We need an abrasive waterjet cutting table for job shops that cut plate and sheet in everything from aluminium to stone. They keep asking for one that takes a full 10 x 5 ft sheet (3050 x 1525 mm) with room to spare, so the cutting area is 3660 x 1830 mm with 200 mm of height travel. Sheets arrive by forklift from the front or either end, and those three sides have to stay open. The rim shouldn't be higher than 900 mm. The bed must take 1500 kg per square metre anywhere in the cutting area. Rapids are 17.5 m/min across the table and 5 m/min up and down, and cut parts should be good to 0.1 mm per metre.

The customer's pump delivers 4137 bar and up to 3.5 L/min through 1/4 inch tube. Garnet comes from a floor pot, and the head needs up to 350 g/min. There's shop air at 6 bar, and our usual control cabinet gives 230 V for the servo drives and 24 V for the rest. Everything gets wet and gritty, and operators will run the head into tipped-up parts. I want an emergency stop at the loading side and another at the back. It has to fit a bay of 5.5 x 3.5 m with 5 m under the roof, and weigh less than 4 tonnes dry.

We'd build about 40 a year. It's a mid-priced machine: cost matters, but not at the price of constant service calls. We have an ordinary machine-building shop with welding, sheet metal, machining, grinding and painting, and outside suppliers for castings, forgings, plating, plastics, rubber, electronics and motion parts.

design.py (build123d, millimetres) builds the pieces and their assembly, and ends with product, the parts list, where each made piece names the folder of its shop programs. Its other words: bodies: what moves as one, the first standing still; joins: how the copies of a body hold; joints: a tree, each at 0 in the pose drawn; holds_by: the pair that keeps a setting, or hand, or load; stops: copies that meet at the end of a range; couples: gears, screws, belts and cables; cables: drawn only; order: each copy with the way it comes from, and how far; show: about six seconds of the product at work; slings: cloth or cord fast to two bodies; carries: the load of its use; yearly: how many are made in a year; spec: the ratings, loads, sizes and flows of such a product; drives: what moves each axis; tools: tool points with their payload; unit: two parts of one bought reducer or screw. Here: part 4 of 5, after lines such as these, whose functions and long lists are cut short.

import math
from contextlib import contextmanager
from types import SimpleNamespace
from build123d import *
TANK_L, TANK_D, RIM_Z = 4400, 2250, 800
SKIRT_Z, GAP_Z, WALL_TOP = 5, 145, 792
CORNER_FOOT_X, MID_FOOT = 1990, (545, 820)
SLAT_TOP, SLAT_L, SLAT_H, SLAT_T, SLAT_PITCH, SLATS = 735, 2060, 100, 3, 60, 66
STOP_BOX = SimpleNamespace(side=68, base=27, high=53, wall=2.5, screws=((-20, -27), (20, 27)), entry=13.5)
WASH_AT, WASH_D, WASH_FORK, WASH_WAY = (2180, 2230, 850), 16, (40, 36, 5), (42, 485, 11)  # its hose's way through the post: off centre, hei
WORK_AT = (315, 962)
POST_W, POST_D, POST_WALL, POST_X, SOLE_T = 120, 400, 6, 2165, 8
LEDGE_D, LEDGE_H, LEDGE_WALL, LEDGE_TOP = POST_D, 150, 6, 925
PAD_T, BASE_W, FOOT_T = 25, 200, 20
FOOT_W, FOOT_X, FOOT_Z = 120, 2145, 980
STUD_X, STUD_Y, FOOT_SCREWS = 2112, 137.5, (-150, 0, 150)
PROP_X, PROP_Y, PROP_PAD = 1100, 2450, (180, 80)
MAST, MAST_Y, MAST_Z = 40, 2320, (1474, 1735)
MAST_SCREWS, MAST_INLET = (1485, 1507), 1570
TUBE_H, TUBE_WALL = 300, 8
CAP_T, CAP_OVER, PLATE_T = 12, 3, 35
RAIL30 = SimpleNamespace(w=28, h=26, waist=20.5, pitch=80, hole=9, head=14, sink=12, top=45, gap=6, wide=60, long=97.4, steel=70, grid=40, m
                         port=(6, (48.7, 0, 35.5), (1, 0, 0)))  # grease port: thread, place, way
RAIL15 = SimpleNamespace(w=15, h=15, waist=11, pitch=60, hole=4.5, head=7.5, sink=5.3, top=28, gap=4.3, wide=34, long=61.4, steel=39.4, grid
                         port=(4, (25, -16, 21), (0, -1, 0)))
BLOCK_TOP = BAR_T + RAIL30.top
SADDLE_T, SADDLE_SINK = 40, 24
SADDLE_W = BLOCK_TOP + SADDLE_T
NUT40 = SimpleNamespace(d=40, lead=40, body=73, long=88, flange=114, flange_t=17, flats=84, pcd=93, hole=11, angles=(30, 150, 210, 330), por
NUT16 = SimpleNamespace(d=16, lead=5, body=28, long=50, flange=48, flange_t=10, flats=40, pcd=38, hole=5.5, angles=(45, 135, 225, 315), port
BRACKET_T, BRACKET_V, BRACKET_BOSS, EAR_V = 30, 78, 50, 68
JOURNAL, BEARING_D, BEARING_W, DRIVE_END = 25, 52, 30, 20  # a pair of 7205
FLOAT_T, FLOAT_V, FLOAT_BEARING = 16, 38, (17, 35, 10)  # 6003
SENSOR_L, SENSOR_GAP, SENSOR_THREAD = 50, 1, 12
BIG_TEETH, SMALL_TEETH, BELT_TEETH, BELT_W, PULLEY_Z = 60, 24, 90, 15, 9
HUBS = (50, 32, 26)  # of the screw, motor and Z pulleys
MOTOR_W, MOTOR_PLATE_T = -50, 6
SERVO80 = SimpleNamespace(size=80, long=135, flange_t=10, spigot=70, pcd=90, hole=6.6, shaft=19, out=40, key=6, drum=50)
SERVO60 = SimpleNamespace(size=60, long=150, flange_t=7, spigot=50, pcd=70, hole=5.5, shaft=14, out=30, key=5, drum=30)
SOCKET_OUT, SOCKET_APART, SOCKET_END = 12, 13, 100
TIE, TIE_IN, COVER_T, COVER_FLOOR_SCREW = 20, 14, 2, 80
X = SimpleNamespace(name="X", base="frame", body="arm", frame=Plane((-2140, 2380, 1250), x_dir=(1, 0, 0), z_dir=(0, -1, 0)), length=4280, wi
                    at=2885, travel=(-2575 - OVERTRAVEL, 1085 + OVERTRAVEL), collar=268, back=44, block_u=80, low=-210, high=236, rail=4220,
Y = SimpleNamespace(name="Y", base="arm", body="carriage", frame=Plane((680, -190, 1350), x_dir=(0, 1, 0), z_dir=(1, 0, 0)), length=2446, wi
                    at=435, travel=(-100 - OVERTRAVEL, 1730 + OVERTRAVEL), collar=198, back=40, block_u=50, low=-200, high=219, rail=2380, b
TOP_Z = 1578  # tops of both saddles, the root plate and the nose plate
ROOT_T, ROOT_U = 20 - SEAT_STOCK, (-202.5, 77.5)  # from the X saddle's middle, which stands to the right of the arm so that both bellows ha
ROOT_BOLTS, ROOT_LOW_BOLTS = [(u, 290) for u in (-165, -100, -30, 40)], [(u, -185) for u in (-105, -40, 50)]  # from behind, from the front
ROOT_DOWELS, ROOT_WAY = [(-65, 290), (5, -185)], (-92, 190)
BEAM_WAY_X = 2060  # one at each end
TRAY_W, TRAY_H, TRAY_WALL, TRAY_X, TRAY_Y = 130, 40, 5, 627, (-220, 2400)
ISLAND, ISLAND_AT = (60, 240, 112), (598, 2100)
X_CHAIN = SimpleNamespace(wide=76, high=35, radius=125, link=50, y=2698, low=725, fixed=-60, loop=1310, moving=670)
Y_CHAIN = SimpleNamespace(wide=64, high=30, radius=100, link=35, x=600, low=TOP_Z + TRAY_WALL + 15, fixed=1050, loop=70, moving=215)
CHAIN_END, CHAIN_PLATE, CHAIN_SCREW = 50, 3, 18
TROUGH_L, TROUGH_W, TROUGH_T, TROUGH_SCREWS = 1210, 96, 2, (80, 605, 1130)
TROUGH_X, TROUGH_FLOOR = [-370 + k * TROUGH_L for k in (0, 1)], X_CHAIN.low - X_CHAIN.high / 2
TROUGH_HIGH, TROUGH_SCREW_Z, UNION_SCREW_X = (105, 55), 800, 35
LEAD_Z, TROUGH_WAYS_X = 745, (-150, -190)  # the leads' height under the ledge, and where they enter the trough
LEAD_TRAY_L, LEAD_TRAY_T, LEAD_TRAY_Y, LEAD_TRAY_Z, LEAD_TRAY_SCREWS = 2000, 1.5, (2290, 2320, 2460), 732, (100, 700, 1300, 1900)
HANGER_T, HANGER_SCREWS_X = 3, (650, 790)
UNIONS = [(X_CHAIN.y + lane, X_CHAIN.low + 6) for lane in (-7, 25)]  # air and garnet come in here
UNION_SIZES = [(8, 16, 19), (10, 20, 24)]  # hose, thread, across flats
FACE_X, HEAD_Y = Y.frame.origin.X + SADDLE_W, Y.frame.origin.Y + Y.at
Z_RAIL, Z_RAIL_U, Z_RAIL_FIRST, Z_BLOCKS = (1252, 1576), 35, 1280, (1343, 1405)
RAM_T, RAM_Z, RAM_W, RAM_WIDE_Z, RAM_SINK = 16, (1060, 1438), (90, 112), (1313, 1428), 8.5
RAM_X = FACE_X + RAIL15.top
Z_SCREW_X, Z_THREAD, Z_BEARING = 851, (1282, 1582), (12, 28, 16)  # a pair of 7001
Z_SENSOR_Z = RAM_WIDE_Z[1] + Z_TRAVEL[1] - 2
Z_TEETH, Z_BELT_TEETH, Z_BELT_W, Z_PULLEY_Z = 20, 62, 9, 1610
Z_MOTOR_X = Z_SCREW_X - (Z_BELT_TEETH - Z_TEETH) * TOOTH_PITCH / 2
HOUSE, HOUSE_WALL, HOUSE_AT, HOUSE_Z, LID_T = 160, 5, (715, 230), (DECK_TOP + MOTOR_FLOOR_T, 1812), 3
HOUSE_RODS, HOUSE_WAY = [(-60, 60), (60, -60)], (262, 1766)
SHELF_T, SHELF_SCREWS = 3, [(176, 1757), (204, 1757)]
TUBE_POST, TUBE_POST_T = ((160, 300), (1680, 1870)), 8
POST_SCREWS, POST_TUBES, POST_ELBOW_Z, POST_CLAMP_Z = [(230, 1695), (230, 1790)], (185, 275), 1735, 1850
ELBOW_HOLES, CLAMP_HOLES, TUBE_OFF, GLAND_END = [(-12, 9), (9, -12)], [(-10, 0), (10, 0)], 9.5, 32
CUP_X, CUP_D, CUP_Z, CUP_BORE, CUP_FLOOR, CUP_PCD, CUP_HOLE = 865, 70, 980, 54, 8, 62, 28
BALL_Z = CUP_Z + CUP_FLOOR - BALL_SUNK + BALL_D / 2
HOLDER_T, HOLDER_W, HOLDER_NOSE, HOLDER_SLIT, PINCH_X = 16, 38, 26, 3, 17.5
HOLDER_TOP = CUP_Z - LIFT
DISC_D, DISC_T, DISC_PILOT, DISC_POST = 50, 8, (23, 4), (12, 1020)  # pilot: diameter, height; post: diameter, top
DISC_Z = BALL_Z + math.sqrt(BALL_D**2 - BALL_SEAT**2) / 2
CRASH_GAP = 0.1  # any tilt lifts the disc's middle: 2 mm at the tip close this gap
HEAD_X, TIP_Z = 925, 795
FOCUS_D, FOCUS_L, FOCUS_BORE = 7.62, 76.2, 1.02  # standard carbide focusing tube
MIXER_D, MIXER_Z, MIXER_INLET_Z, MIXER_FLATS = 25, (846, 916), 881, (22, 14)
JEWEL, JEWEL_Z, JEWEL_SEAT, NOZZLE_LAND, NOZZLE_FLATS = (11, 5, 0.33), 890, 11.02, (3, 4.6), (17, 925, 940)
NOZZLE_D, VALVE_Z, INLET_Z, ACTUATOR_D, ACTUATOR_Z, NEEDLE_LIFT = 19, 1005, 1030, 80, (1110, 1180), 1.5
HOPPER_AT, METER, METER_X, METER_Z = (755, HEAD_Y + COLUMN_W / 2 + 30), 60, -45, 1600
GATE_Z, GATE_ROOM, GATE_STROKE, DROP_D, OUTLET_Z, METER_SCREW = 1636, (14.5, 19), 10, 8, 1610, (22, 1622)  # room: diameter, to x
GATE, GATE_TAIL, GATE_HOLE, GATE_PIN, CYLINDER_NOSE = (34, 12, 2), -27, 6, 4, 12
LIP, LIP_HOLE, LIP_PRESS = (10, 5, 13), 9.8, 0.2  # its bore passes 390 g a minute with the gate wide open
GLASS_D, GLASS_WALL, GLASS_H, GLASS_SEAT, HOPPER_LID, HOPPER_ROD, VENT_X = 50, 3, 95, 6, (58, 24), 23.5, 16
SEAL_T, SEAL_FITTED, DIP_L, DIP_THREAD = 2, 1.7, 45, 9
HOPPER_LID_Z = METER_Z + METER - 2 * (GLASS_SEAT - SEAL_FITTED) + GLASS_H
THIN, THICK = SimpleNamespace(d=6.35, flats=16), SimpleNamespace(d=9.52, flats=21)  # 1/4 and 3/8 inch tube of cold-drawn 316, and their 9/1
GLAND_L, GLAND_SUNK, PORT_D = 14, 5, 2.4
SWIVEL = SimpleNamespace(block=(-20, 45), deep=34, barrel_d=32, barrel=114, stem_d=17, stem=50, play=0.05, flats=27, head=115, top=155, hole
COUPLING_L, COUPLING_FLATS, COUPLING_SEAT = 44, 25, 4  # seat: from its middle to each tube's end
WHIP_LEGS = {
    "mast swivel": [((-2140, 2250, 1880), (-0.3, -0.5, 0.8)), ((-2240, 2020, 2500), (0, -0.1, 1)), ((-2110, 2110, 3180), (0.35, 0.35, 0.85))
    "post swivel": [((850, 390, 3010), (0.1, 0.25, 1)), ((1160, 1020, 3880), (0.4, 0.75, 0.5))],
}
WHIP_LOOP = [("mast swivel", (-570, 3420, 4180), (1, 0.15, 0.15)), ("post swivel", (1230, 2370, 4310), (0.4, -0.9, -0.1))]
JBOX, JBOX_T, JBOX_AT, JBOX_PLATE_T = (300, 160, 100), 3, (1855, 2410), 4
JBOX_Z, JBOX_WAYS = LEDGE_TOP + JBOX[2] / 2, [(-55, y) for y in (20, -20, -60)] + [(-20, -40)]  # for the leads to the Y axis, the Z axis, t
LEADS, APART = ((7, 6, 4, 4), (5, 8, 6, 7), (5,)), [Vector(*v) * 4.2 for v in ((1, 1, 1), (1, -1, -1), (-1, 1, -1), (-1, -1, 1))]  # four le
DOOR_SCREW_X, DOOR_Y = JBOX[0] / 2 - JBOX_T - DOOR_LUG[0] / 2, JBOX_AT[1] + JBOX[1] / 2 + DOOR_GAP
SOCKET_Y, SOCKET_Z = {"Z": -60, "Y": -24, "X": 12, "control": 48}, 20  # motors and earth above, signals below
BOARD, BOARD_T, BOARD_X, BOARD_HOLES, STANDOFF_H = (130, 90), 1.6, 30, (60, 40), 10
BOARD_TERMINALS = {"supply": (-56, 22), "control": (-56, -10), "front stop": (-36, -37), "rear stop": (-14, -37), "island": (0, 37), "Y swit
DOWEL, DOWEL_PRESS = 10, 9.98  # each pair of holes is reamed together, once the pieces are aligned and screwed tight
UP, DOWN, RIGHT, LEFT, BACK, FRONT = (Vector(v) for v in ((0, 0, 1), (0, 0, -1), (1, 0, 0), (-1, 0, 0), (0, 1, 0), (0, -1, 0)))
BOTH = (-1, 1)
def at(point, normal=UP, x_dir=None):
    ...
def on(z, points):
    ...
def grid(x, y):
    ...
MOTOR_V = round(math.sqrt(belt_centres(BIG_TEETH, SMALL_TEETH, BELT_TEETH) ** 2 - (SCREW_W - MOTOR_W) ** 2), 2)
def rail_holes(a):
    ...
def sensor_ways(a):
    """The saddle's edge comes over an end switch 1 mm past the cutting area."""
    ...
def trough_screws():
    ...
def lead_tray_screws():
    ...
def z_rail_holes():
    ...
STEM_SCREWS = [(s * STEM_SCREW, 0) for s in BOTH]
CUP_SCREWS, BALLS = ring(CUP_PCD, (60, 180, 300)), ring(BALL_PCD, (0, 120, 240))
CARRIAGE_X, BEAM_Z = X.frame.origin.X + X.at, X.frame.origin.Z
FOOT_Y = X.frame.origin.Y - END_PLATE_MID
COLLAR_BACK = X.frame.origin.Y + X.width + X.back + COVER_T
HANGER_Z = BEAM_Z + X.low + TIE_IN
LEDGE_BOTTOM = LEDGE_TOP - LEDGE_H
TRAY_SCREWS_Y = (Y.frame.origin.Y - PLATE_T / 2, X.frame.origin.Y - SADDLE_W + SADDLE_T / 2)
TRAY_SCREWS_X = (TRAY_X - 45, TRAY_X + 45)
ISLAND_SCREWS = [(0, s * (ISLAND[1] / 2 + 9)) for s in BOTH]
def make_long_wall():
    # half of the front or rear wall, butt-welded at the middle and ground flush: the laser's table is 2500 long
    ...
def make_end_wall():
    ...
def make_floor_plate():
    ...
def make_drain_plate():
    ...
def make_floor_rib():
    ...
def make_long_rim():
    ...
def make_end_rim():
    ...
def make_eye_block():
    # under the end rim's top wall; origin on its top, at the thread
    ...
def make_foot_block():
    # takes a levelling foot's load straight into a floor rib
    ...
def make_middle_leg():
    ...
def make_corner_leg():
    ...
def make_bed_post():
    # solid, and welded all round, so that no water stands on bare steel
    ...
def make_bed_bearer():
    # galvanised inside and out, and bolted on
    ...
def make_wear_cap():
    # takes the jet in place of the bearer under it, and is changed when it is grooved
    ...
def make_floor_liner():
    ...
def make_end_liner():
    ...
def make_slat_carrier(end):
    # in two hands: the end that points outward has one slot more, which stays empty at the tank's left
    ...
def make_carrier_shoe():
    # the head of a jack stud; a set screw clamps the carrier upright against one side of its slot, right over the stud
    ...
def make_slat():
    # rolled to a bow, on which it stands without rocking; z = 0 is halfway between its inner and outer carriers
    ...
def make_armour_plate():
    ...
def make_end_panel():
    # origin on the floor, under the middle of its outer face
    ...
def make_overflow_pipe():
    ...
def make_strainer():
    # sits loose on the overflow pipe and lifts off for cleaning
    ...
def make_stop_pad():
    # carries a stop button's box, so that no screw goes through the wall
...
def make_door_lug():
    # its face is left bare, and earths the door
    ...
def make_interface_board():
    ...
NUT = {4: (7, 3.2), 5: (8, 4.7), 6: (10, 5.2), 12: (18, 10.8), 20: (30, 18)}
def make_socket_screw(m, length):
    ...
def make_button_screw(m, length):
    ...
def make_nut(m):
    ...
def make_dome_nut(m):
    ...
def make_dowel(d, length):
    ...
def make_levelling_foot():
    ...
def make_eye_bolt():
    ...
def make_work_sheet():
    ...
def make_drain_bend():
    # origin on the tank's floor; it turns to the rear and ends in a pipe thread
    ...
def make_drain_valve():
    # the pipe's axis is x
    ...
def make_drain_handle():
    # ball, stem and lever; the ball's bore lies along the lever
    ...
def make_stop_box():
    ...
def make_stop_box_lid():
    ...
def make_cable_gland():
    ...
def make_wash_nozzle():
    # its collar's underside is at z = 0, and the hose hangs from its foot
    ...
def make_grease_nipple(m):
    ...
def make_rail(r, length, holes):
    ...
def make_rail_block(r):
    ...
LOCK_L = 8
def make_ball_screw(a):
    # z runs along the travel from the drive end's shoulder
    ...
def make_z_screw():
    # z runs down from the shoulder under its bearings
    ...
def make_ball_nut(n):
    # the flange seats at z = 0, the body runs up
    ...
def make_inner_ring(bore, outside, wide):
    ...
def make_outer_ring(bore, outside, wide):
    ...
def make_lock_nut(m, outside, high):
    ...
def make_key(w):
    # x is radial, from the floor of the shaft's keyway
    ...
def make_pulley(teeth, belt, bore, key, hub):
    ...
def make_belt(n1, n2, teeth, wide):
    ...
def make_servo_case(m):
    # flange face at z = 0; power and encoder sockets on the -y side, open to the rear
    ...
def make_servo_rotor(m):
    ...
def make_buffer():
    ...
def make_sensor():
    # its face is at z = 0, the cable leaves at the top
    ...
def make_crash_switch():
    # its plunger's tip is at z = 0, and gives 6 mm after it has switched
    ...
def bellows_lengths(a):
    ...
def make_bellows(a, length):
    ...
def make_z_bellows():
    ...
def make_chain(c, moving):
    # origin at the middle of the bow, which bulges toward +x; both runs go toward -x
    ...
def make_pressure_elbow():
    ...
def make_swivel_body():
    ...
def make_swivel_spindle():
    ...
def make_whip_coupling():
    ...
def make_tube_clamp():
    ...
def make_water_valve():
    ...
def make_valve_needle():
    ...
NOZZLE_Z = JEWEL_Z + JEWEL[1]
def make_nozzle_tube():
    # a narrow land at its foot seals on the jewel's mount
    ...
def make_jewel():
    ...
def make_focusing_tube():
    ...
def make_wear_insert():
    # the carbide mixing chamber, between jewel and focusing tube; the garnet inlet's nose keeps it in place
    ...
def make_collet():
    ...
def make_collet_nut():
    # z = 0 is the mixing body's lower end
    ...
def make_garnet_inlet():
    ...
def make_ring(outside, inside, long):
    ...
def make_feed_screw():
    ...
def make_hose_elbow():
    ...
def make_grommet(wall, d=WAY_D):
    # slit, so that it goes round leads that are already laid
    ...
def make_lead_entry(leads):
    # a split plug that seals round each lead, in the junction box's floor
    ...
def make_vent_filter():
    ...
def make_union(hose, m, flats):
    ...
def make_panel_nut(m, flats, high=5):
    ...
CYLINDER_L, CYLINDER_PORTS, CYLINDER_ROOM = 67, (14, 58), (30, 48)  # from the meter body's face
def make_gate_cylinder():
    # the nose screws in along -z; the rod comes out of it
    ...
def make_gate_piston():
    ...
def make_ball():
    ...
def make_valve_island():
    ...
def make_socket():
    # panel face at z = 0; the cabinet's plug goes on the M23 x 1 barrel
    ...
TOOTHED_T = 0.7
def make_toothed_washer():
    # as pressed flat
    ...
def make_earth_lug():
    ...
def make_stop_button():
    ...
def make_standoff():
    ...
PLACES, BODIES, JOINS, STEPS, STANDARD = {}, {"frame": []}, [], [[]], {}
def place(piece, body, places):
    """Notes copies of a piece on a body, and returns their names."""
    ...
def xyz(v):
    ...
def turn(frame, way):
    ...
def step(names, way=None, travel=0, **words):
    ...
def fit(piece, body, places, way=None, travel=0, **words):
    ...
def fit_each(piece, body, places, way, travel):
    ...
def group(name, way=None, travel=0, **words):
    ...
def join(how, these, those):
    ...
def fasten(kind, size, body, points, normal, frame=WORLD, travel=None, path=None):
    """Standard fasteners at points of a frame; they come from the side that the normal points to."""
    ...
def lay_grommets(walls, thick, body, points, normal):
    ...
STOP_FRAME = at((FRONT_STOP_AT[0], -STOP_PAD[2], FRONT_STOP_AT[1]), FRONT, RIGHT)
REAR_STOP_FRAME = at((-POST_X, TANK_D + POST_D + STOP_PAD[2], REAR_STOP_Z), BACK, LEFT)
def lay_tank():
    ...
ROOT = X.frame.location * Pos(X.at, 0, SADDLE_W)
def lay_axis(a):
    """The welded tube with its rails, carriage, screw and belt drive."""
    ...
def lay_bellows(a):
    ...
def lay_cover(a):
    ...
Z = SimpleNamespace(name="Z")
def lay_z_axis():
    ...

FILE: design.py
def lay_tube_fittings(body, elbow, clamp):
    for piece, where, holes in (("Pressure elbow", elbow, ELBOW_HOLES), ("Tube clamp", clamp, CLAMP_HOLES)):
        fit(piece, body, [where], turn(where, UP), 10)
        fasten("Screw", (5, 25), body, on(19, holes), UP, where)


SWIVELS = {}


def lay_swivel(name, base, where, screw):
    axis = where * at(UP * SWIVEL.deep / 2, RIGHT, BACK)
    _, spindle = step(place("Swivel body", base, [where]) + place("Swivel spindle", name, [axis]), turn(where, UP), 10)
    fasten("Screw", (5, screw), base, on(SWIVEL.deep, SWIVEL.holes), UP, where)
    SWIVELS[name] = SimpleNamespace(base=base, spindle=spindle, top=axis.position + UP * SWIVEL.top)


def lay_breakaway():
    r, cup = "ram", Pos(CUP_X, HEAD_Y, 0)
    with group("breakaway mount", DOWN, 35):
        body = fit("Breakaway cup", r, [cup * Pos(0, 0, CUP_Z)])
        join("press", body, fit("Ball", r, [cup * Pos(*p, BALL_Z) for p in BALLS], UP, 70))
        fit("Spring disc", r, [cup * Pos(0, 0, DISC_Z)], UP, 80)
        Z.holder = fit("Head holder", r, [cup * Pos(0, 0, HOLDER_TOP)], DOWN, 10)
        fasten("Screw", (6, 30), r, on(HOLDER_TOP - HOLDER_T, STEM_SCREWS), DOWN, cup)
        fit("Breakaway spring", r, [cup * Pos(0, 0, DISC_Z + DISC_T)], UP, 60)


def lay_head():
    r, head = "ram", Pos(HEAD_X, HEAD_Y, 0)
    fit("Crash switch", r, [Pos(CUP_X, HEAD_Y, DISC_POST[1] + CRASH_GAP)], UP, 45)
    fit("Switch nut", r, [at((CUP_X, HEAD_Y, RAM_Z[0]), UP, BACK)], UP, 15)
    join("clamp", Z.holder, fit("Nozzle tube", r, [head * Pos(0, 0, NOZZLE_Z)], DOWN, 65))
    fasten("Screw", (6, 30), r, [(PINCH_X, -HOLDER_W / 2, HOLDER_TOP - HOLDER_T / 2)], FRONT, head)
    step(place("Water valve", r, [head * Pos(0, 0, VALVE_Z)]) + place("Valve needle", "needle", [head * Pos(0, 0, VALVE_Z)]), UP, 20)
    with group("mixing head", path=[[0, 0, -24], [120, 0, 0]]):
        fit("Mixing body", r, [head * Pos(0, 0, MIXER_Z[0])])
        fit("Wear insert", r, [head * Pos(0, 0, TIP_Z + FOCUS_L)], UP, 50)
        fit("Garnet inlet", r, [head * at((0, MIXER_D / 2, MIXER_INLET_Z), BACK)], BACK, 12)
        fit("Jewel", r, [head * Pos(0, 0, JEWEL_Z)], UP, 30)
        tube = fit("Focusing tube", r, [head * Pos(0, 0, TIP_Z)], DOWN, 30)
        join("clamp", fit("Collet", r, [head * Pos(0, 0, MIXER_Z[0])], DOWN, 55), tube)
        fit("Collet nut", r, [head * Pos(0, 0, MIXER_Z[0])], DOWN, 65)


def lay_hopper():
    c, hopper = "carriage", Pos(*HOPPER_AT, 0)
    barrel, floor, roof, top = hopper * at((METER_X, 0, GATE_Z), LEFT, FRONT), METER_Z + METER - GLASS_SEAT, HOPPER_LID_Z + GLASS_SEAT, HOPPER_LID_Z + HOPPER_LID[1]
    with group("hopper", BACK, 20):
        body = fit("Meter body", c, [hopper * Pos(0, 0, METER_Z)])
        with group("gate with cylinder", LEFT, 60):
            piston = step(place("Gate cylinder", c, [barrel]) + place("Gate piston", "gate", [barrel]))[1:]
            fit("Cylinder nut", c, [barrel], RIGHT, 35)
            fit("Garnet gate", "gate", [hopper * Pos(GATE_TAIL, 0, GATE_Z)], RIGHT, 15)
            join("press", piston, fasten("Dowel", (2, 8), "gate", [(GATE_TAIL + GATE_PIN, 0, GATE_Z - 4)], UP, hopper))
        join("press", body, fit("Gate lip", c, [hopper * Pos(0, 0, GATE_Z + GATE[2] / 2 - LIP_PRESS)], UP, 30))
        fit("Hose elbow", c, [hopper * at((METER / 2, 0, OUTLET_Z), RIGHT, UP)], RIGHT, 12)
        with group("feed screw", RIGHT, 20):
            fit("Feed screw", c, [hopper * at((GATE_TAIL + GATE[0] + GATE_STROKE + 25, 0, GATE_Z), RIGHT)])
            fasten("Nut", (6,), c, [(METER / 2 + NUT[6][1], 0, GATE_Z)], LEFT, hopper, 25)
        fasten("Stud", (4, 125), c, on(top + 4, grid(HOPPER_ROD, HOPPER_ROD)), UP, hopper, 15)
        fit("Hopper seal", c, [hopper * Pos(0, 0, floor)], UP, 125)
        fit("Hopper tube", c, [hopper * Pos(0, 0, floor + SEAL_FITTED)], UP, 125)
        fit("Hopper seal", c, [hopper * Pos(0, 0, roof - SEAL_T)], UP, 30)
        with group("hopper lid", UP, 45):
            fit("Hopper lid", c, [hopper * Pos(0, 0, HOPPER_LID_Z)])
            # the supply stops by itself when the garnet reaches this tube's mouth, which keeps the vent clear
            fit("Dip tube", c, [hopper * Pos(0, 0, roof + DIP_THREAD - DIP_L)], DOWN, 20)
            fit("Hose elbow", c, [hopper * Pos(0, 0, top)], UP, 12)
            fit("Vent filter", c, [hopper * at((VENT_X, 0, top), UP, BACK)], UP, 10)
        fasten("Dome nut", (4,), c, on(top, grid(HOPPER_ROD, HOPPER_ROD)), UP, hopper)
    fasten("Screw", (6, 70), c, [(s * METER_SCREW[0], METER / 2, METER_SCREW[1]) for s in BOTH], BACK, hopper)


def box_side(name, s, inside=False):
    """A place on the junction box's left wall, looking away from the wall."""
    return at((JBOX_AT[0] - JBOX[0] / 2 + JBOX_T * inside, JBOX_AT[1] + SOCKET_Y[name], JBOX_Z + s * SOCKET_Z), RIGHT if inside else LEFT, FRONT)


def lay_junction_box():
    f, (x0, y0) = "frame", JBOX_AT
    for (x, y), piece in zip(JBOX_WAYS, ("Axis lead entry", "Head lead entry", "Axis lead entry", "Stop lead entry")):
        join("press", ["Ledge-1"], fit(piece, f, [Pos(x0 + x, y0 + y, LEDGE_TOP + JBOX_T)], UP, 15))
    lay_grommets(["Ledge-1"], LEDGE_WALL, f, [(x0 + x, y0 + y, LEDGE_BOTTOM) for x, y in JBOX_WAYS], DOWN)
    for piece, names, s in (("Motor socket", "XYZ", 1), ("Signal socket", SOCKET_Y, -1)):
        fit(piece, f, [box_side(name, s) for name in names], LEFT, 16)
        fit("Socket nut", f, [box_side(name, s, True) for name in names], RIGHT, 14)
    inside, outside = box_side("control", 1, True), box_side("control", 1)
    fit("Toothed washer", f, [inside], RIGHT, 10)
    fit("Earth lug", f, [inside * Pos(0, 0, TOOTHED_T) * Rot(0, 0, 180)], RIGHT, 10)
    fasten("Screw", (6, 20), f, [(0, 0, TOOTHED_T + 1)], UP, inside)
    fasten("Nut", (6,), f, [(0, 0, 0)], UP, outside, 20)
    fit("Toothed washer", f, [outside * Pos(0, 0, NUT[6][1])], LEFT, 15)  # the cabinet's earth lead goes on here
    fasten("Nut", (6,), f, [(0, 0, NUT[6][1] + TOOTHED_T)], UP, outside, 20)
    door = at((x0, DOOR_Y, JBOX_Z), FRONT, RIGHT)
    with group("door with board", BACK, 40):
        plate = fit("Junction door", f, [door * Pos(0, 0, -JBOX_PLATE_T)])
        join("glue", plate, fit("Door gasket", f, [door], FRONT, 10))
        fit("Standoff", f, [door * Pos(*p) for p in board_posts()], FRONT, 10)
        fit("Interface board", f, [door * Pos(BOARD_X, 0, STANDOFF_H)], FRONT, 20)
        fasten("Screw", (3, 6), f, on(STANDOFF_H + BOARD_T, board_posts()), UP, door)
    fasten("Button screw", (5, 16), f, [(s * DOOR_SCREW_X, 0, -JBOX_PLATE_T) for s in BOTH], DOWN, door)


def bolt_down(body, points, z, over, sheet):
    """Screws and nuts through a sheet that is too thin for a thread; z is its top."""
    fasten("Button screw", (5, 12), body, on(z + over, points), UP, travel=45)
    fasten("Nut", (5,), body, on(z - sheet, points), DOWN)


def lay_chain(a, where):
    step(place(f"{a.name} chain run", a.base, [where]) + place(f"{a.name} chain bow", a.body, [where]), in_place="wound")


def lay_chains():
    c, floor = X_CHAIN, TROUGH_FLOOR
    hanger = Pos(c.moving, COLLAR_BACK, floor + 2 * c.radius)
    fit("Chain hanger", "arm", [hanger], BACK, 130)
    fasten("Button screw", (5, 16), "arm", [(x, COLLAR_BACK + HANGER_T, HANGER_Z) for x in HANGER_SCREWS_X], BACK)
    lay_chain(X, at((c.loop, c.y, c.low + c.radius), FRONT, RIGHT))
    for body, x, z, sheet in (("frame", c.fixed, floor, TROUGH_T), ("arm", c.moving, floor + 2 * c.radius, HANGER_T)):
        bolt_down(body, [(x + CHAIN_END / 2, c.y + s * CHAIN_SCREW) for s in BOTH], z, CHAIN_PLATE, sheet)
    c, floor, wall = Y_CHAIN, TOP_Z + TRAY_WALL, HOUSE_AT[0] - HOUSE / 2
    fit("Chain shelf", "carriage", [Pos(wall, c.moving - CHAIN_END / 2, floor + 2 * c.radius)], LEFT, 20)
    fasten("Button screw", (5, 8), "carriage", [(wall - SHELF_T, y, z) for y, z in SHELF_SCREWS], LEFT)
    lay_chain(Y, at((c.x, c.loop, c.low + c.radius), LEFT, FRONT))
    fixed, moving = ([(c.x + s * CHAIN_SCREW, y - CHAIN_END / 2) for s in BOTH] for y in (c.fixed, c.moving))
    fasten("Button screw", (5, 8), "arm", on(floor + CHAIN_PLATE, fixed), UP)
    bolt_down("carriage", moving, floor + 2 * c.radius, CHAIN_PLATE, SHELF_T)

def lay_machine():
    f = "frame"
    bed = lay_tank()
    lay_junction_box()
    fit_each("Lead tray", f, [Pos(x, LEAD_TRAY_Y[1], LEAD_TRAY_Z) for x in (-LEAD_TRAY_L, 0)], DOWN, 20)
    fasten("Button screw", (6, 10), f, on(LEDGE_BOTTOM - LEAD_TRAY_T, lead_tray_screws()), DOWN, travel=70)
    troughs = fit_each("Trough", f, [Pos(x, TANK_D + LEDGE_D, TROUGH_FLOOR) for x in TROUGH_X], BACK, 20)
    lay_grommets(troughs[:1], TROUGH_T, f, [(x, TANK_D + LEDGE_D, LEAD_Z) for x in TROUGH_WAYS_X], FRONT)
    fasten("Button screw", (6, 10), f, [(x, TANK_D + LEDGE_D + TROUGH_T, TROUGH_SCREW_Z) for x in trough_screws()], BACK)
    fit("Union bracket", f, [Pos(TROUGH_X[0], X_CHAIN.y, TROUGH_FLOOR)], UP, 110)
    bolt_down(f, [(TROUGH_X[0] + UNION_SCREW_X, X_CHAIN.y + s * CHAIN_SCREW) for s in BOTH], TROUGH_FLOOR, TROUGH_T, TROUGH_T)
    for (y, z), union, nut in zip(UNIONS, ("Bulkhead union", "Garnet union"), ("Union nut", "Garnet union nut")):
        fit(union, f, [at((TROUGH_X[0] - TROUGH_T, y, z), LEFT, UP)], LEFT, 25)
        fit(nut, f, [at((TROUGH_X[0], y, z), RIGHT, UP)], RIGHT, 22)
    studs, props = [(x, FOOT_Y + y) for x, y in grid(STUD_X, STUD_Y)], [(s * PROP_X, PROP_Y) for s in BOTH]
    fasten("Stud", (20, 100), f, on(LEDGE_TOP + 102, studs), UP, travel=25)
    fasten("Nut", (20,), f, on(FOOT_Z - NUT[20][1], studs), UP, travel=70)
    fasten("Stud", (20, 170), f, on(BEAM_Z - TUBE_H / 2, props), UP, travel=20)
    fasten("Nut", (20,), f, on(LEDGE_TOP + PAD_T, props), UP, travel=160)
    with group("beam", UP, 130):
        lay_axis(X)
        fit("Beam foot", f, [at((s * FOOT_X, FOOT_Y, FOOT_Z + FOOT_T / 2), UP * s, RIGHT * s) for s in BOTH], DOWN, 10)
        fasten("Screw", (12, 40), f, [(s * (X.length + PLATE_T) / 2, FOOT_Y + y, FOOT_Z) for s in BOTH for y in FOOT_SCREWS], DOWN)
    for row in (studs[::2], studs[1::2]):
        fasten("Nut", (20,), f, on(FOOT_Z + FOOT_T, row), UP, travel=30)
    mast_x = X.frame.origin.X + MAST / 2
    fit("Mast", f, [Pos(mast_x, MAST_Y, MAST_Z[0])], UP, 60)
    fasten("Screw", (8, 55), f, [(mast_x + MAST / 2, MAST_Y, z) for z in MAST_SCREWS], RIGHT)
    lay_swivel("mast swivel", f, at((mast_x, MAST_Y - MAST / 2, MAST_INLET), FRONT, UP), 45)
    with group("arm", FRONT, 30):
        lay_axis(Y)
    fasten("Screw", (12, 55), "arm", [(X.at + u, v, BLOCK_TOP) for u, v in ROOT_BOLTS], DOWN, X.frame.location)
    fasten("Screw", (12, 40), "arm", on(ROOT_T, ROOT_LOW_BOLTS), UP, ROOT)
    join("press", ["Root plate-1", "X saddle-1"], fasten("Dowel", (DOWEL, 55), "arm", on(ROOT_T - 56, ROOT_DOWELS), UP, ROOT, 75))
    lay_grommets(["X saddle-1"], math.ceil(SADDLE_T + ROOT_T), "arm", [X.frame.from_local_coords((X.at + ROOT_WAY[0], ROOT_WAY[1], BLOCK_TOP))], BACK)
    for a in (X, Y):
        lay_bellows(a)
        lay_cover(a)
    lay_grommets(["X cover-1"], COVER_T, "arm", [(CARRIAGE_X + ROOT_WAY[0], COLLAR_BACK, BEAM_Z + ROOT_WAY[1])], BACK)
    under = X.frame.location * at((X.at, X.low, SADDLE_W - SADDLE_T / 2), FRONT, RIGHT)
    fit("X cover floor", "arm", [under], DOWN, 10)
    fasten("Button screw", (5, 10), "arm", [(s * COVER_FLOOR_SCREW, 0, COVER_T) for s in BOTH], UP, under)
    fit("Chain tray", "arm", [Pos(TRAY_X, 0, TOP_Z)], UP, 20)
    fasten("Button screw", (6, 16), "arm", [(x, y, TOP_Z + TRAY_WALL) for x in TRAY_SCREWS_X for y in TRAY_SCREWS_Y], UP)
    island = Pos(*ISLAND_AT, TOP_Z + TRAY_WALL)
    fit("Valve island", "arm", [island], UP, 45)
    fasten("Button screw", (5, 10), "arm", on(4, ISLAND_SCREWS), UP, island)
    join("rests", fit("Work sheet", f, [Pos(*WORK_AT, SLAT_TOP)], UP, 90), bed)
    lay_z_axis()
    lay_head()
    lay_hopper()
    lay_chains()
    for name, leg in WHIP_LEGS.items():
        fit("Whip coupling", name, [at(*leg[-1])], Vector(leg[-1][1]).normalized(), 20)


lay_machine()


# ================================================================ cables
# Supply, all from the cabinet through seven sockets on the junction box; the cabinet holds the main switch, the fuses and the drives' overload trips:
#   230 V, three servo drives, 5 A rated and 15 A peak each for X and Y, 2.8 A and 8.4 A for Z; motor leads 4 x 0.75 mm2, contacts 30 A.
#   24 V, 2 A, to the interface board, fused there: two valves 125 mA each, five sensors 10 mA each, the crash switch.
#   Earth: the cabinet's lead to the stud on the box, which is welded to the frame; each motor lead's earth core to the link that the motor is on.
# All leads leave the box by sealed entries in its floor, go straight down through the ledge, and lie in the open tray under it.
# They are laid from the motors toward the box, bare end first, and get their contacts there.
# X motor, X encoder: X drive; along the tray, and up through the keel into the beam's left end.
# Y motor, Y encoder: Y drive; tray, X chain, and through the root plate into the arm.
# Z motor with its brake, Z encoder: Z drive and its 24 V 0.3 A brake output; tray, X chain, the arm's tray, Y chain.
# X and Y end switches: the board's switch terminals, and on to the controller's inputs in the control lead.
# Z top switch, crash switch: inputs of the valve island; its multicore brings them to the board. The crash switch stops the axes and shuts the jet.
# Water and garnet valves: in the island, switched by the board's two transistors.
# Stop buttons, on the left post and on the front wall: their contacts lie in series in the two channels of the cabinet's safety relay, which takes the torque from all three drives
#   (the Z brake falls in) and the 24 V from both valves, and stays off until it is reset by hand.
CABLES = []
RISER_Y = COLLAR_BACK + 24


def run(body, *points, shift=(0, 0, 0)):
    return [(body, Vector(p) + Vector(shift)) for p in points]


def cable(d, corners, finish="black rubber"):
    """Straight runs between the corners, each rounded to more than three diameters where there is room."""
    bodies, points = zip(*corners)
    ways = [(b - a).normalized() for a, b in zip(points, points[1:])]
    through = [[bodies[0], xyz(points[0]), xyz(ways[0])]]
    for k in range(1, len(points) - 1):
        room = min((points[k + s] - points[k]).length * (0.95 if k + s in (0, len(points) - 1) else 0.49) for s in BOTH)
        reach = min(max(3.2 * d * math.tan(math.radians(ways[k - 1].get_angle(ways[k])) / 2), 2 * d), room)
        through += [[bodies[k], xyz(points[k] - ways[k - 1] * reach), xyz(ways[k - 1])], [bodies[k], xyz(points[k] + ways[k] * reach), xyz(ways[k])]]
    CABLES.append({"d": d, "finish": finish, "through": through + [[bodies[-1], xyz(points[-1]), xyz(ways[-1])]]})


def pressure_tube(tube, through):
    CABLES.append({"d": tube.d, "finish": "stainless steel", "through": [[body, xyz(p), xyz(Vector(way).normalized())] for body, p, way in through]})


def chain_loop(c, along, across, lane, shift):
    """Corners of a polygon round the middle of a chain's bow."""
    r = c.radius / math.cos(math.radians(15))
    return [along * (along.dot(Vector(1, 1, 0)) * c.loop + r * math.sin(math.radians(a))) + across * lane + UP * (c.low + c.radius - r * math.cos(math.radians(a))) + shift for a in range(15, 180, 30)]


def x_chain_way(lane, riser, shift=Vector()):
    """Through the X chain, and up the back of the carriage's cover, where the leads are tied."""
    c, top = X_CHAIN, X_CHAIN.low + 2 * X_CHAIN.radius
    return run("arm", *chain_loop(c, RIGHT, BACK, c.y + lane, shift)) + run("arm", (c.moving - 55, c.y + lane, top), (c.moving - 55, c.y + lane, top + 110), (riser, RISER_Y, top + 300), shift=shift)


def roof_way(riser, x, shift=Vector()):
    roof, y = BEAM_Z + X.high + 16, TRAY_Y[1] + 40
    return run("arm", (riser, RISER_Y, roof), (x, y, roof), (x, y, TOP_Z + 45), shift=shift)


def y_chain_way(lane, shift=Vector()):
    c = Y_CHAIN
    return run("arm", (c.x + lane, c.fixed + 300, c.low), shift=shift) + run("carriage", *chain_loop(c, FRONT, RIGHT, c.x + lane, shift))


def tray_way(k, x, shift):
    """From the junction box down through the ledge, and along the tray under it to x."""
    x0, y = JBOX_AT[0] + JBOX_WAYS[k][0], JBOX_AT[1] + JBOX_WAYS[k][1]
    return run("frame", (x0, y, JBOX_Z), (x0, y, LEAD_Z), (x, y, LEAD_Z), shift=shift)


def trough_way(k, lane, shift):
    x, y = TROUGH_WAYS_X[k], X_CHAIN.y + lane
    return tray_way(k, x, shift) + run("frame", (x, y, LEAD_Z), (X_CHAIN.fixed - 10, y, X_CHAIN.low), shift=shift)


def beam_way(s, shift):
    """From the tray's end round the back of the ledge, and up through the keel."""
    x, behind, y, over = s * BEAM_WAY_X, TANK_D + LEDGE_D + 16, X.frame.origin.Y - X.slot, LEDGE_TOP + PAD_T + 14
    return tray_way(2, x, shift) + run("frame", (x, behind, LEAD_Z), (x, behind, over), (x, y, over), (x, y, BEAM_Z - 90), (x - s * 130, y, BEAM_Z - 90), shift=shift)


def from_socket(name, s, shift=(0, 0, 0)):
    wall = box_side(name, s).position
    return run("frame", wall + RIGHT * 12, wall + RIGHT * 40, shift=shift)


def terminal(name, shift=0, out=45):
    x, z = BOARD_TERMINALS[name]
    face = Vector(JBOX_AT[0] + BOARD_X + x + shift, DOOR_Y - STANDOFF_H - BOARD_T, JBOX_Z + z)
    return run("frame", face + FRONT * 2, face + FRONT * out)


def motor_socket(a, s):
    v, w = MOTOR_V - SERVO80.size / 2 - SOCKET_OUT + 1.5, MOTOR_W + s * SOCKET_APART
    return run(a.base, *[a.frame.from_local_coords((u, v, w)) for u in (200, SOCKET_END - PLATE_T)])


def end_switch(a, k):
    return run(a.base, *[a.frame.from_local_coords((sensor_ways(a)[k], EAR_V, w)) for w in (-45, BLOCK_TOP - SENSOR_GAP - SENSOR_L)])


def lay_cables():
    cable(5, from_socket("control", -1, (0, 0, 4)) + terminal("supply", out=32)[::-1])
    cable(7, from_socket("control", -1, (0, 0, -3)) + terminal("control", out=36)[::-1])
    lug = box_side("control", 1, True).position + Vector(2.5, 17, 0)
    cable(2.5, run("frame", lug, lug + BACK * 9, lug + Vector(34, 9, 0)) + from_socket("X", 1, (0, 6, 0))[::-1], "green plastic")

    entry = (STOP_FRAME * Pos(0, 8 - STOP_BOX.side / 2, STOP_BOX.entry)).position
    x, y = -CORNER_FOOT_X + 25, JBOX_AT[1] + JBOX_WAYS[1][1]
    cable(LEADS[1][0], terminal("front stop", out=50) + tray_way(1, -LEAD_TRAY_L - 25, APART[0])
          + run("frame", (x, y, 400), (x, y, GAP_Z - 10), (x, -8, GAP_Z - 10), (x, -8, GAP_Z + 100), (entry.X, entry.Y, entry.Z - 160), entry, entry + UP * 15.5))

    # the rear stop's lead passes under those of the X axis, and behind the ledge to the left post
    entry = (REAR_STOP_FRAME * Pos(0, 8 - STOP_BOX.side / 2, STOP_BOX.entry)).position
    inside, *tray = tray_way(3, -LEAD_TRAY_L - 35, APART[0])
    x, y, z = tray[-1][1].X, tray[-1][1].Y, entry.Z - 104
    cable(LEADS[2][0], terminal("rear stop", out=60) + run("frame", inside[1] + DOWN * 22) + tray
          + run("frame", (x, y, z), (x, entry.Y, z), (entry.X, entry.Y, z), entry, entry + UP * 15.5))

    starts = [from_socket("X", 1), from_socket("X", -1), terminal("X switches", -2, 34), terminal("X switches", 2, 34)]
    ends = [motor_socket(X, -1), motor_socket(X, 1), end_switch(X, 0), end_switch(X, 1)]
    for d, shift, start, end, s in zip(LEADS[0], APART, starts, ends, (-1, -1, -1, 1)):
        cable(d, start + beam_way(s, shift) + end)

    root = X.frame.from_local_coords((X.at + ROOT_WAY[0], ROOT_WAY[1], 0))
    starts = [from_socket("Y", 1), from_socket("Y", -1), terminal("Y switches", -3, 55), terminal("Y switches", 3, 55)]
    ends = [motor_socket(Y, -1), motor_socket(Y, 1), end_switch(Y, 0), end_switch(Y, 1)]
    for d, shift, start, end in zip(LEADS[0], APART, starts, ends):
        inside = run("arm", (root.X, RISER_Y + 8, root.Z), root + FRONT * 200, shift=shift)
        cable(d, start + trough_way(0, -18, shift) + x_chain_way(-18, root.X, shift) + inside + end)

    wall, island_back, tray, top = HOUSE_AT[0] - HOUSE / 2, ISLAND_AT[1] + ISLAND[1] / 2, Y_CHAIN.low, Y_CHAIN.low + 2 * Y_CHAIN.radius
    to_roof = lambda shift: trough_way(1, 8, shift) + x_chain_way(8, 685, shift) + roof_way(685, 620, shift)
    for d, shift, start, s in zip(LEADS[1][1:3], APART[1:], (from_socket("Z", 1), from_socket("Z", -1)), BOTH):
        socket = Vector(Z_MOTOR_X - SERVO60.size / 2 - SOCKET_OUT, HEAD_Y + s * SOCKET_APART, HOUSE_Z[0] + SOCKET_END)
        past_island = run("arm", (645, island_back + 60, tray), (645, island_back - 320, tray), shift=shift)
        into_house = run("carriage", (Y_CHAIN.x + 3, Y_CHAIN.moving + 15, top), (Y_CHAIN.x + 3, *HOUSE_WAY), (wall + 30, *HOUSE_WAY), shift=shift)
        cable(d, start + to_roof(shift) + past_island + y_chain_way(3, shift) + into_house + run("carriage", socket + UP * 28, socket))
    cable(LEADS[1][3], terminal("island", out=60) + to_roof(APART[3]) + run("arm", (616, island_back + 70, 1645), (616, island_back, 1645)))

    (air_y, union_z), (garnet_y, _) = UNIONS
    inlet = lambda y: run("frame", (TROUGH_X[0] + 18, y, union_z), (TROUGH_X[0] + 70, y, union_z), (TROUGH_X[0] + 150, y, X_CHAIN.low))
    cable(8, inlet(air_y) + x_chain_way(air_y - X_CHAIN.y, 625) + roof_way(625, 603) + run("arm", (595, island_back + 70, 1625), (595, island_back, 1625)), "blue plastic")
    lid = HOPPER_LID_Z + HOPPER_LID[1] + 13
    cable(10, inlet(garnet_y) + x_chain_way(garnet_y - X_CHAIN.y, 708) + roof_way(708, 640) + run("arm", (668, island_back + 60, tray), (668, island_back - 320, tray)) + y_chain_way(20)
          + run("carriage", (Y_CHAIN.x + 20, HOPPER_AT[1], top), (HOPPER_AT[0] - 60, HOPPER_AT[1], lid), (HOPPER_AT[0] - 24, HOPPER_AT[1], lid)))
    outlet = Vector(HOPPER_AT[0] + METER / 2 + 13, HOPPER_AT[1], OUTLET_Z - 24)
    # the garnet hose hangs in a bow, which it gives up as the head goes down to the slats
    cable(10, run("carriage", outlet, outlet + DOWN * 60, (980, 400, 1300))
          + run("ram", (990, 400, 1020), (HEAD_X, 340, MIXER_INLET_Z), (HEAD_X, HEAD_Y + MIXER_D / 2 + 20, MIXER_INLET_Z)))

    behind, ports = HOPPER_AT[1] + 52, [Vector(HOPPER_AT[0] + METER_X - z, HOPPER_AT[1], GATE_Z + 20) for z in CYLINDER_PORTS]
    down = lambda k: run("carriage", (706, behind, top), (706, behind, 1592), (790, behind, 1592), shift=APART[k])
    sensor_x, crash = RAM_X + RAM_T / 2, DISC_POST[1] + CRASH_GAP + SENSOR_L
    ends = [
        down(0) + run("carriage", (884, behind, 1596), (884, 312, 1570), (884, 312, 1420)) + run("ram", (HEAD_X, HEAD_Y, 1290), (HEAD_X, HEAD_Y, ACTUATOR_Z[1] + 16)),
        run("carriage", (630, behind - 25, 1765), ports[0] + UP * 60, ports[0]),
        down(2) + run("carriage", (sensor_x, behind, Z_SENSOR_Z), (sensor_x, HEAD_Y + RAM_W[1] / 2 + SENSOR_GAP + SENSOR_L, Z_SENSOR_Z)),
        down(3) + run("carriage", (850, behind - 10, 1590), (850, 335, 1530), (850, 335, 1330))
        + run("ram", (CUP_X, 335, crash + 14), (CUP_X, HEAD_Y, crash + 14), (CUP_X, HEAD_Y, crash)),
        run("carriage", (620, behind - 25, 1745), ports[1] + UP * 50, ports[1]),
    ]
    for d, shift, end, finish in zip((6, 4, 4, 4, 4), APART + [Vector()], ends, ("white plastic", "blue plastic", "black rubber", "black rubber", "blue plastic")):
        start = run("arm", *[(Y_CHAIN.x - 10, island_back - ISLAND[1] - y, 1625) for y in (0, 60)], shift=(2 * shift.X, 0, 2 * shift.Z))
        cable(d, start + y_chain_way(-17, shift) + run("carriage", (Y_CHAIN.x - 17, behind, top), shift=shift) + end, finish)

    # the wash-down hose goes through the post to the shop's tap
    (x, y, z), way = WASH_AT, (POST_X + WASH_WAY[0], WASH_WAY[1])
    cable(8, run("frame", (x, y, z - 20), (x, y, RIM_Z + 6), (x + 60, y, RIM_Z + 6), (x + 105, y, 630), (x + 85, y - 10, 510), (way[0], y - 25, way[1]), (way[0], TANK_D + POST_D + 20, way[1])))

    # The whip: two stiff legs of 3/8 inch tube turn on the swivels and carry a level loop of 1/4 inch tube, which opens and closes with the travel.
    # Each length is formed flat beforehand. Mast leg: 60 straight, 40 degrees at R150, 80 degrees the other way at R1500, 350 straight.
    # Post leg: 1100 straight, 40 degrees at R1500, 100 straight. Loop: 180 degrees at R1500 between straights of 100.
    # The loop's plane is clamped at 110 degrees to the mast leg's and at 90 degrees to the post leg's
    ends = []
    for (name, leg), s in zip(WHIP_LEGS.items(), (1, -1)):
        top, middle, way = SWIVELS[name].top, Vector(leg[-1][0]), Vector(leg[-1][1]).normalized()
        pressure_tube(THICK, [(name, *p) for p in [(top + DOWN * GLAND_SUNK, UP), (top + UP * 60, UP), *leg[:-1], (middle - way * COUPLING_SEAT, way)]])
        ends.append((name, middle + way * COUPLING_SEAT, way * s))
    pressure_tube(THIN, [ends[0], *WHIP_LOOP, ends[1]])

    # on from the post's swivel: a nipple, and a loop that gives with the Z stroke
    x, (near, far) = HOUSE_AT[0] + HOUSE / 2 + TUBE_POST_T + TUBE_OFF, POST_TUBES
    gland, clear = POST_ELBOW_Z + GLAND_END - GLAND_SUNK, TUBE_POST[1][1] + 10
    for through in (
        [("carriage", (x, near + GLAND_END - GLAND_SUNK, POST_ELBOW_Z), BACK), ("carriage", (x, far - GLAND_END + GLAND_SUNK, POST_ELBOW_Z), BACK)],
        [("carriage", (x, near, gland), UP), ("carriage", (x, near, clear), UP), ("carriage", (765, 200, 2030), (0.1, 0, 1)), ("carriage", (1005, 215, 2230), RIGHT),
         ("carriage", (1280, 215, 1975), DOWN), ("carriage", (1210, 225, 1668), (-0.3, 0, -1)), ("ram", (1105, 240, 1298), (-0.25, 0, -1)), ("ram", (1050, HEAD_Y, 1090), (-0.25, 0, -1)),
         ("ram", (HEAD_X + GLAND_END + 15, HEAD_Y, INLET_Z), LEFT), ("ram", (HEAD_X + GLAND_END - GLAND_SUNK, HEAD_Y, INLET_Z), LEFT)],
    ):
        pressure_tube(THIN, through)


lay_cables()


def copies(piece, part):
    return [where * part for where in PLACES[piece]]


if __name__ == "__main__":
    assembly = Compound(children=[
        *copies("Drain plate", make_drain_plate()),  # Drain plate
        *copies("Floor plate", make_floor_plate()),  # Floor plate
        *copies("Floor rib", make_floor_rib()),  # Floor rib
        *copies("Foot block", make_foot_block()),  # Foot block
        *copies("Middle leg", make_middle_leg()),  # Middle leg
        *copies("Corner leg", make_corner_leg()),  # Corner leg
        *copies("Long wall", make_long_wall()),  # Long wall
        *copies("End wall", make_end_wall()),  # End wall
        *copies("Overflow pipe", make_overflow_pipe()),  # Overflow pipe
        *copies("Drain bend", make_drain_bend()),  # Drain bend
        *copies("Stop pad", make_stop_pad()),  # Stop pad
        *copies("Bed post", make_bed_post()),  # Bed post
        *copies("Bed bearer", make_bed_bearer()),  # Bed bearer
        *copies("End rim", make_end_rim()),  # End rim
        *copies("Eye block", make_eye_block()),  # Eye block
        *copies("Long rim", make_long_rim()),  # Long rim
        *copies("Post", make_post()),  # Post
        *copies("Post sole", make_post_sole()),  # Post sole
        *copies("Ledge", make_ledge()),  # Ledge
        *copies("Base plate", make_base_plate()),  # Base plate
        *copies("Prop pad", make_prop_pad()),  # Prop pad
        *copies("Junction box", make_junction_box()),  # Junction box
        *copies("Junction front", make_junction_front()),  # Junction front
        *copies("Door lug", make_door_lug()),  # Door lug
        *copies("Wash fork", make_wash_fork()),  # Wash fork
        *copies("Levelling foot", make_levelling_foot()),  # Levelling foot
        *copies("End panel", make_end_panel()),  # End panel
        *copies("Drain valve", make_drain_valve()),  # Drain valve
        *copies("Drain handle", make_drain_handle()),  # Drain handle
        *copies("Stop box", make_stop_box()),  # Stop box
        *copies("Cable gland", make_cable_gland()),  # Cable gland
        *copies("Stop box lid", make_stop_box_lid()),  # Stop box lid
        *copies("Hose grommet", make_grommet(POST_WALL, WASH_WAY[2])),  # Hose grommet
        *copies("Wash nozzle", make_wash_nozzle()),  # Wash nozzle
        *copies("Floor liner", make_floor_liner()),  # Floor liner
        *copies("End liner", make_end_liner()),  # End liner
        *copies("Wear cap", make_wear_cap()),  # Wear cap
        *copies("Eye bolt", make_eye_bolt()),  # Eye bolt
        *copies("Armour plate", make_armour_plate()),  # Armour plate
        *copies("Carrier shoe", make_carrier_shoe()),  # Carrier shoe
        *copies("Slat carrier A", make_slat_carrier(1)),  # Slat carrier A
        *copies("Slat carrier B", make_slat_carrier(-1)),  # Slat carrier B
        *copies("Strainer", make_strainer()),  # Strainer
        *copies("Slat", make_slat()),  # Slat
        *copies("Axis lead entry", make_lead_entry(LEADS[0])),  # Axis lead entry
        *copies("Head lead entry", make_lead_entry(LEADS[1])),  # Head lead entry
        *copies("Stop lead entry", make_lead_entry(LEADS[2])),  # Stop lead entry
        *copies("Grommet 2", make_grommet(2)),  # Grommet 2
        *copies("Grommet 6", make_grommet(6)),  # Grommet 6
        *copies("Grommet 3", make_grommet(3)),  # Grommet 3
        *copies("Motor socket", make_socket()),  # Motor socket
        *copies("Socket nut", make_panel_nut(20, 24)),  # Socket nut
        *copies("Signal socket", make_socket()),  # Signal socket
        *copies("Toothed washer", make_toothed_washer()),  # Toothed washer
        *copies("Earth lug", make_earth_lug()),  # Earth lug
        *copies("Stop button", make_stop_button()),  # Stop button
        *copies("Stop button nut", make_panel_nut(22, 27)),  # Stop button nut
        *copies("Junction door", make_junction_door()),  # Junction door
        *copies("Door gasket", make_door_gasket()),  # Door gasket
        *copies("Standoff", make_standoff()),  # Standoff
        *copies("Interface board", make_interface_board()),  # Interface board
        *copies("Lead tray", make_lead_tray()),  # Lead tray
        *copies("Trough", make_trough()),  # Trough
        *copies("Union bracket", make_union_bracket()),  # Union bracket
        *copies("Bulkhead union", make_union(*UNION_SIZES[0])),  # Bulkhead union
        *copies("Union nut", make_panel_nut(*UNION_SIZES[0][1:])),  # Union nut
        *copies("Garnet union", make_union(*UNION_SIZES[1])),  # Garnet union
        *copies("Garnet union nut", make_panel_nut(*UNION_SIZES[1][1:])),  # Garnet union nut
        *copies("Beam", make_beam()),  # Beam
        *copies("Beam rib", make_beam_rib()),  # Beam rib
        *copies("Keel", make_keel()),  # Keel
        *copies("Grommet 11", make_grommet(11)),  # Grommet 11
        *copies("Beam cap", make_beam_cap()),  # Beam cap
        *copies("X rail bar", make_x_rail_bar()),  # X rail bar
        *copies("X stop block", make_x_stop_block()),  # X stop block
        *copies("X rail", make_rail(RAIL30, X.rail, rail_holes(X))),  # X rail
        *copies("Buffer", make_buffer()),  # Buffer
        *copies("Switch", make_sensor()),  # Switch
        *copies("Switch nut", make_panel_nut(8, 13, 4)),  # Switch nut
        *copies("Rail block", make_rail_block(RAIL30)),  # Rail block
        *copies("Grease nipple M6", make_grease_nipple(6)),  # Grease nipple M6
        *copies("X saddle", make_x_saddle()),  # X saddle
        *copies("Nut bracket", make_nut_bracket()),  # Nut bracket
        *copies("X ball screw", make_ball_screw(X)),  # X ball screw
        *copies("X ball nut", make_ball_nut(NUT40)),  # X ball nut
        *copies("X frame", make_x_frame()),  # X frame
        *copies("Rod bush", make_rod_bush()),  # Rod bush
        *copies("X rod", make_x_rod()),  # X rod
        *copies("Screw shim", make_screw_shim()),  # Screw shim
        *copies("Left end plate", make_left_end_plate()),  # Left end plate
        *copies("Thrust bearing inner ring", make_inner_ring(JOURNAL, BEARING_D, BEARING_W)),  # Thrust bearing inner ring
        *copies("Thrust bearing outer ring", make_outer_ring(JOURNAL, BEARING_D, BEARING_W)),  # Thrust bearing outer ring
        *copies("Lock nut M25", make_lock_nut(JOURNAL, 38, LOCK_L)),  # Lock nut M25
        *copies("Bearing cap", make_bearing_cap()),  # Bearing cap
        *copies("Right end plate", make_right_end_plate()),  # Right end plate
        *copies("Bearing cover", make_bearing_cover()),  # Bearing cover
        *copies("Servo 750 case", make_servo_case(SERVO80)),  # Servo 750 case
        *copies("Servo 750 rotor", make_servo_rotor(SERVO80)),  # Servo 750 rotor
        *copies("Motor plate", make_motor_plate()),  # Motor plate
        *copies("Key 6", make_key(6)),  # Key 6
        *copies("Motor pulley", make_pulley(SMALL_TEETH, BELT_W, SERVO80.shaft, SERVO80.key, HUBS[1])),  # Motor pulley
        *copies("Screw pulley", make_pulley(BIG_TEETH, BELT_W, DRIVE_END, 6, HUBS[0])),  # Screw pulley

        *copies("Belt 450", make_belt(BIG_TEETH, SMALL_TEETH, BELT_TEETH, BELT_W)),  # Belt 450
        *copies("Belt hood", make_belt_hood()),  # Belt hood
        *copies("Beam foot", make_beam_foot()),  # Beam foot
        *copies("Mast", make_mast()),  # Mast
        *copies("Swivel body", make_swivel_body()),  # Swivel body
        *copies("Swivel spindle", make_swivel_spindle()),  # Swivel spindle
        *copies("Whip coupling", make_whip_coupling()),  # Whip coupling
        *copies("Pressure elbow", make_pressure_elbow()),  # Pressure elbow
        *copies("Tube clamp", make_tube_clamp()),  # Tube clamp
        *copies("Arm", make_arm()),  # Arm
        *copies("Arm cap", make_arm_cap()),  # Arm cap
        *copies("Root plate", make_root_plate()),  # Root plate
        *copies("Y rail bar", make_y_rail_bar()),  # Y rail bar
        *copies("Y stop block", make_y_stop_block()),  # Y stop block
        *copies("Y rail", make_rail(RAIL30, Y.rail, rail_holes(Y))),  # Y rail
        *copies("Y rod", make_y_rod()),  # Y rod
        *copies("Floating block", make_floating_block()),  # Floating block
        *copies("Y frame", make_y_frame()),  # Y frame
        *copies("Y saddle", make_y_saddle()),  # Y saddle
        *copies("Y ball screw", make_ball_screw(Y)),  # Y ball screw
        *copies("Y ball nut", make_ball_nut(NUT40)),  # Y ball nut
        *copies("Floating bearing inner ring", make_inner_ring(*FLOAT_BEARING)),  # Floating bearing inner ring
        *copies("Floating bearing outer ring", make_outer_ring(*FLOAT_BEARING)),  # Floating bearing outer ring
        *copies("Nose plate", make_nose_plate()),  # Nose plate
        *copies("Nose hood", make_nose_hood()),  # Nose hood
        *copies("Grommet 60", make_grommet(60)),  # Grommet 60
        *copies("X tie bar", make_x_tie_bar()),  # X tie bar
        *copies("X drive bellows", make_bellows(X, bellows_lengths(X)[0])),  # X drive bellows
        *copies("X far bellows", make_bellows(X, bellows_lengths(X)[1])),  # X far bellows
        *copies("X cover", make_x_cover()),  # X cover
        *copies("X cover floor", make_x_cover_floor()),  # X cover floor
        *copies("Y tie bar", make_y_tie_bar()),  # Y tie bar
        *copies("Y drive bellows", make_bellows(Y, bellows_lengths(Y)[0])),  # Y drive bellows
        *copies("Y far bellows", make_bellows(Y, bellows_lengths(Y)[1])),  # Y far bellows
        *copies("Y cover", make_y_cover()),  # Y cover
        *copies("Chain tray", make_chain_tray()),  # Chain tray
        *copies("Valve island", make_valve_island()),  # Valve island
        *copies("Work sheet", make_work_sheet()),  # Work sheet
        *copies("Z rail", make_rail(RAIL15, Z_RAIL[1] - Z_RAIL[0], [z - sum(Z_RAIL) / 2 for z in z_rail_holes()])),  # Z rail
        *copies("Column floor", make_column_floor()),  # Column floor
        *copies("Z stop", make_z_stop()),  # Z stop
        *copies("Ram", make_ram()),  # Ram
        *copies("Z rail block", make_rail_block(RAIL15)),  # Z rail block
        *copies("Grease nipple M4", make_grease_nipple(4)),  # Grease nipple M4
        *copies("Z ball screw", make_z_screw()),  # Z ball screw
        *copies("Z ball nut", make_ball_nut(NUT16)),  # Z ball nut
        *copies("Z nut bracket", make_z_nut_bracket()),  # Z nut bracket
        *copies("Deck", make_deck()),  # Deck
        *copies("Z bearing inner ring", make_inner_ring(*Z_BEARING)),  # Z bearing inner ring
        *copies("Z bearing outer ring", make_outer_ring(*Z_BEARING)),  # Z bearing outer ring
        *copies("Lock nut M12", make_lock_nut(12, 22, LOCK_L)),  # Lock nut M12
        *copies("Z bearing cap", make_z_bearing_cap()),  # Z bearing cap
        *copies("Key 3", make_key(3)),  # Key 3
        *copies("Z screw pulley", make_pulley(Z_TEETH, Z_BELT_W, 10, 3, HUBS[2])),  # Z screw pulley
        *copies("Servo 400 case", make_servo_case(SERVO60)),  # Servo 400 case
        *copies("Servo 400 rotor", make_servo_rotor(SERVO60)),  # Servo 400 rotor
        *copies("Motor floor", make_motor_floor()),  # Motor floor
        *copies("Key 5", make_key(5)),  # Key 5
        *copies("Z motor pulley", make_pulley(Z_TEETH, Z_BELT_W, SERVO60.shaft, SERVO60.key, HUBS[2])),  # Z motor pulley
        *copies("Belt 310", make_belt(Z_TEETH, Z_TEETH, Z_BELT_TEETH, Z_BELT_W)),  # Belt 310
        *copies("Belt lid", make_belt_lid()),  # Belt lid
        *copies("Z bellows", make_z_bellows()),  # Z bellows
        *copies("Ram foot", make_ram_foot()),  # Ram foot
        *copies("Breakaway cup", make_breakaway_cup()),  # Breakaway cup
        *copies("Ball", make_ball()),  # Ball
        *copies("Head holder", make_head_holder()),  # Head holder
        *copies("Breakaway spring", make_breakaway_spring()),  # Breakaway spring
        *copies("Spring disc", make_spring_disc()),  # Spring disc
        *copies("Column cover", make_column_cover()),  # Column cover
        *copies("Motor house", make_motor_house()),  # Motor house
        *copies("Grommet 5", make_grommet(5)),  # Grommet 5
        *copies("House lid", make_house_lid()),  # House lid
        *copies("Tube post", make_tube_post()),  # Tube post
        *copies("Crash switch", make_crash_switch()),  # Crash switch
        *copies("Nozzle tube", make_nozzle_tube()),  # Nozzle tube
        *copies("Water valve", make_water_valve()),  # Water valve
        *copies("Valve needle", make_valve_needle()),  # Valve needle
        *copies("Mixing body", make_mixing_body()),  # Mixing body
        *copies("Wear insert", make_wear_insert()),  # Wear insert
        *copies("Jewel", make_jewel()),  # Jewel
        *copies("Focusing tube", make_focusing_tube()),  # Focusing tube
        *copies("Collet", make_collet()),  # Collet
        *copies("Collet nut", make_collet_nut()),  # Collet nut
        *copies("Garnet inlet", make_garnet_inlet()),  # Garnet inlet
        *copies("Meter body", make_meter_body()),  # Meter body
        *copies("Gate cylinder", make_gate_cylinder()),  # Gate cylinder
        *copies("Gate piston", make_gate_piston()),  # Gate piston
        *copies("Garnet gate", make_garnet_gate()),  # Garnet gate
        *copies("Cylinder nut", make_panel_nut(16, 22)),  # Cylinder nut
        *copies("Gate lip", make_ring(*LIP)),  # Gate lip
        *copies("Feed screw", make_feed_screw()),  # Feed screw
        *copies("Hopper seal", make_ring(GLASS_D, GLASS_D - 2 * GLASS_WALL, SEAL_T)),  # Hopper seal
        *copies("Dip tube", make_ring(10, 7, DIP_L)),  # Dip tube
        *copies("Hose elbow", make_hose_elbow()),  # Hose elbow
        *copies("Hopper tube", make_hopper_tube()),  # Hopper tube
        *copies("Hopper lid", make_hopper_lid()),  # Hopper lid
        *copies("Vent filter", make_vent_filter()),  # Vent filter
        *copies("Chain hanger", make_chain_hanger()),  # Chain hanger
        *copies("X chain run", make_chain(X_CHAIN, False)),  # X chain run
        *copies("X chain bow", make_chain(X_CHAIN, True)),  # X chain bow
        *copies("Chain shelf", make_chain_shelf()),  # Chain shelf
        *copies("Y chain run", make_chain(Y_CHAIN, False)),  # Y chain run
        *copies("Y chain bow", make_chain(Y_CHAIN, True)),  # Y chain bow
        *copies("Button screw M4x8", make_button_screw(4, 8)),  # Button screw M4x8
        *copies("Button screw M5x8", make_button_screw(5, 8)),  # Button screw M5x8
        *copies("Button screw M5x10", make_button_screw(5, 10)),  # Button screw M5x10
        *copies("Button screw M5x12", make_button_screw(5, 12)),  # Button screw M5x12
        *copies("Button screw M5x16", make_button_screw(5, 16)),  # Button screw M5x16
        *copies("Button screw M6x10", make_button_screw(6, 10)),  # Button screw M6x10
        *copies("Button screw M6x16", make_button_screw(6, 16)),  # Button screw M6x16
        *copies("Button screw M6x20", make_button_screw(6, 20)),  # Button screw M6x20
        *copies("Button screw M6x30", make_button_screw(6, 30)),  # Button screw M6x30
        *copies("Dome nut M4", make_dome_nut(4)),  # Dome nut M4
        *copies("Dome nut M5", make_dome_nut(5)),  # Dome nut M5
        *copies("Dowel 2x8", make_dowel(2, 8)),  # Dowel 2x8
        *copies("Dowel 10x45", make_dowel(10, 45)),  # Dowel 10x45
        *copies("Dowel 10x55", make_dowel(10, 55)),  # Dowel 10x55
        *copies("Nut M5", make_nut(5)),  # Nut M5
        *copies("Nut M6", make_nut(6)),  # Nut M6
        *copies("Nut M12", make_nut(12)),  # Nut M12
        *copies("Nut M20", make_nut(20)),  # Nut M20
        *copies("Screw M3x6", make_socket_screw(3, 6)),  # Screw M3x6
        *copies("Screw M4x12", make_socket_screw(4, 12)),  # Screw M4x12
        *copies("Screw M4x16", make_socket_screw(4, 16)),  # Screw M4x16
        *copies("Screw M4x20", make_socket_screw(4, 20)),  # Screw M4x20
        *copies("Screw M5x12", make_socket_screw(5, 12)),  # Screw M5x12
        *copies("Screw M5x20", make_socket_screw(5, 20)),  # Screw M5x20
        *copies("Screw M5x25", make_socket_screw(5, 25)),  # Screw M5x25
        *copies("Screw M5x40", make_socket_screw(5, 40)),  # Screw M5x40
        *copies("Screw M5x45", make_socket_screw(5, 45)),  # Screw M5x45
        *copies("Screw M6x16", make_socket_screw(6, 16)),  # Screw M6x16
        *copies("Screw M6x20", make_socket_screw(6, 20)),  # Screw M6x20
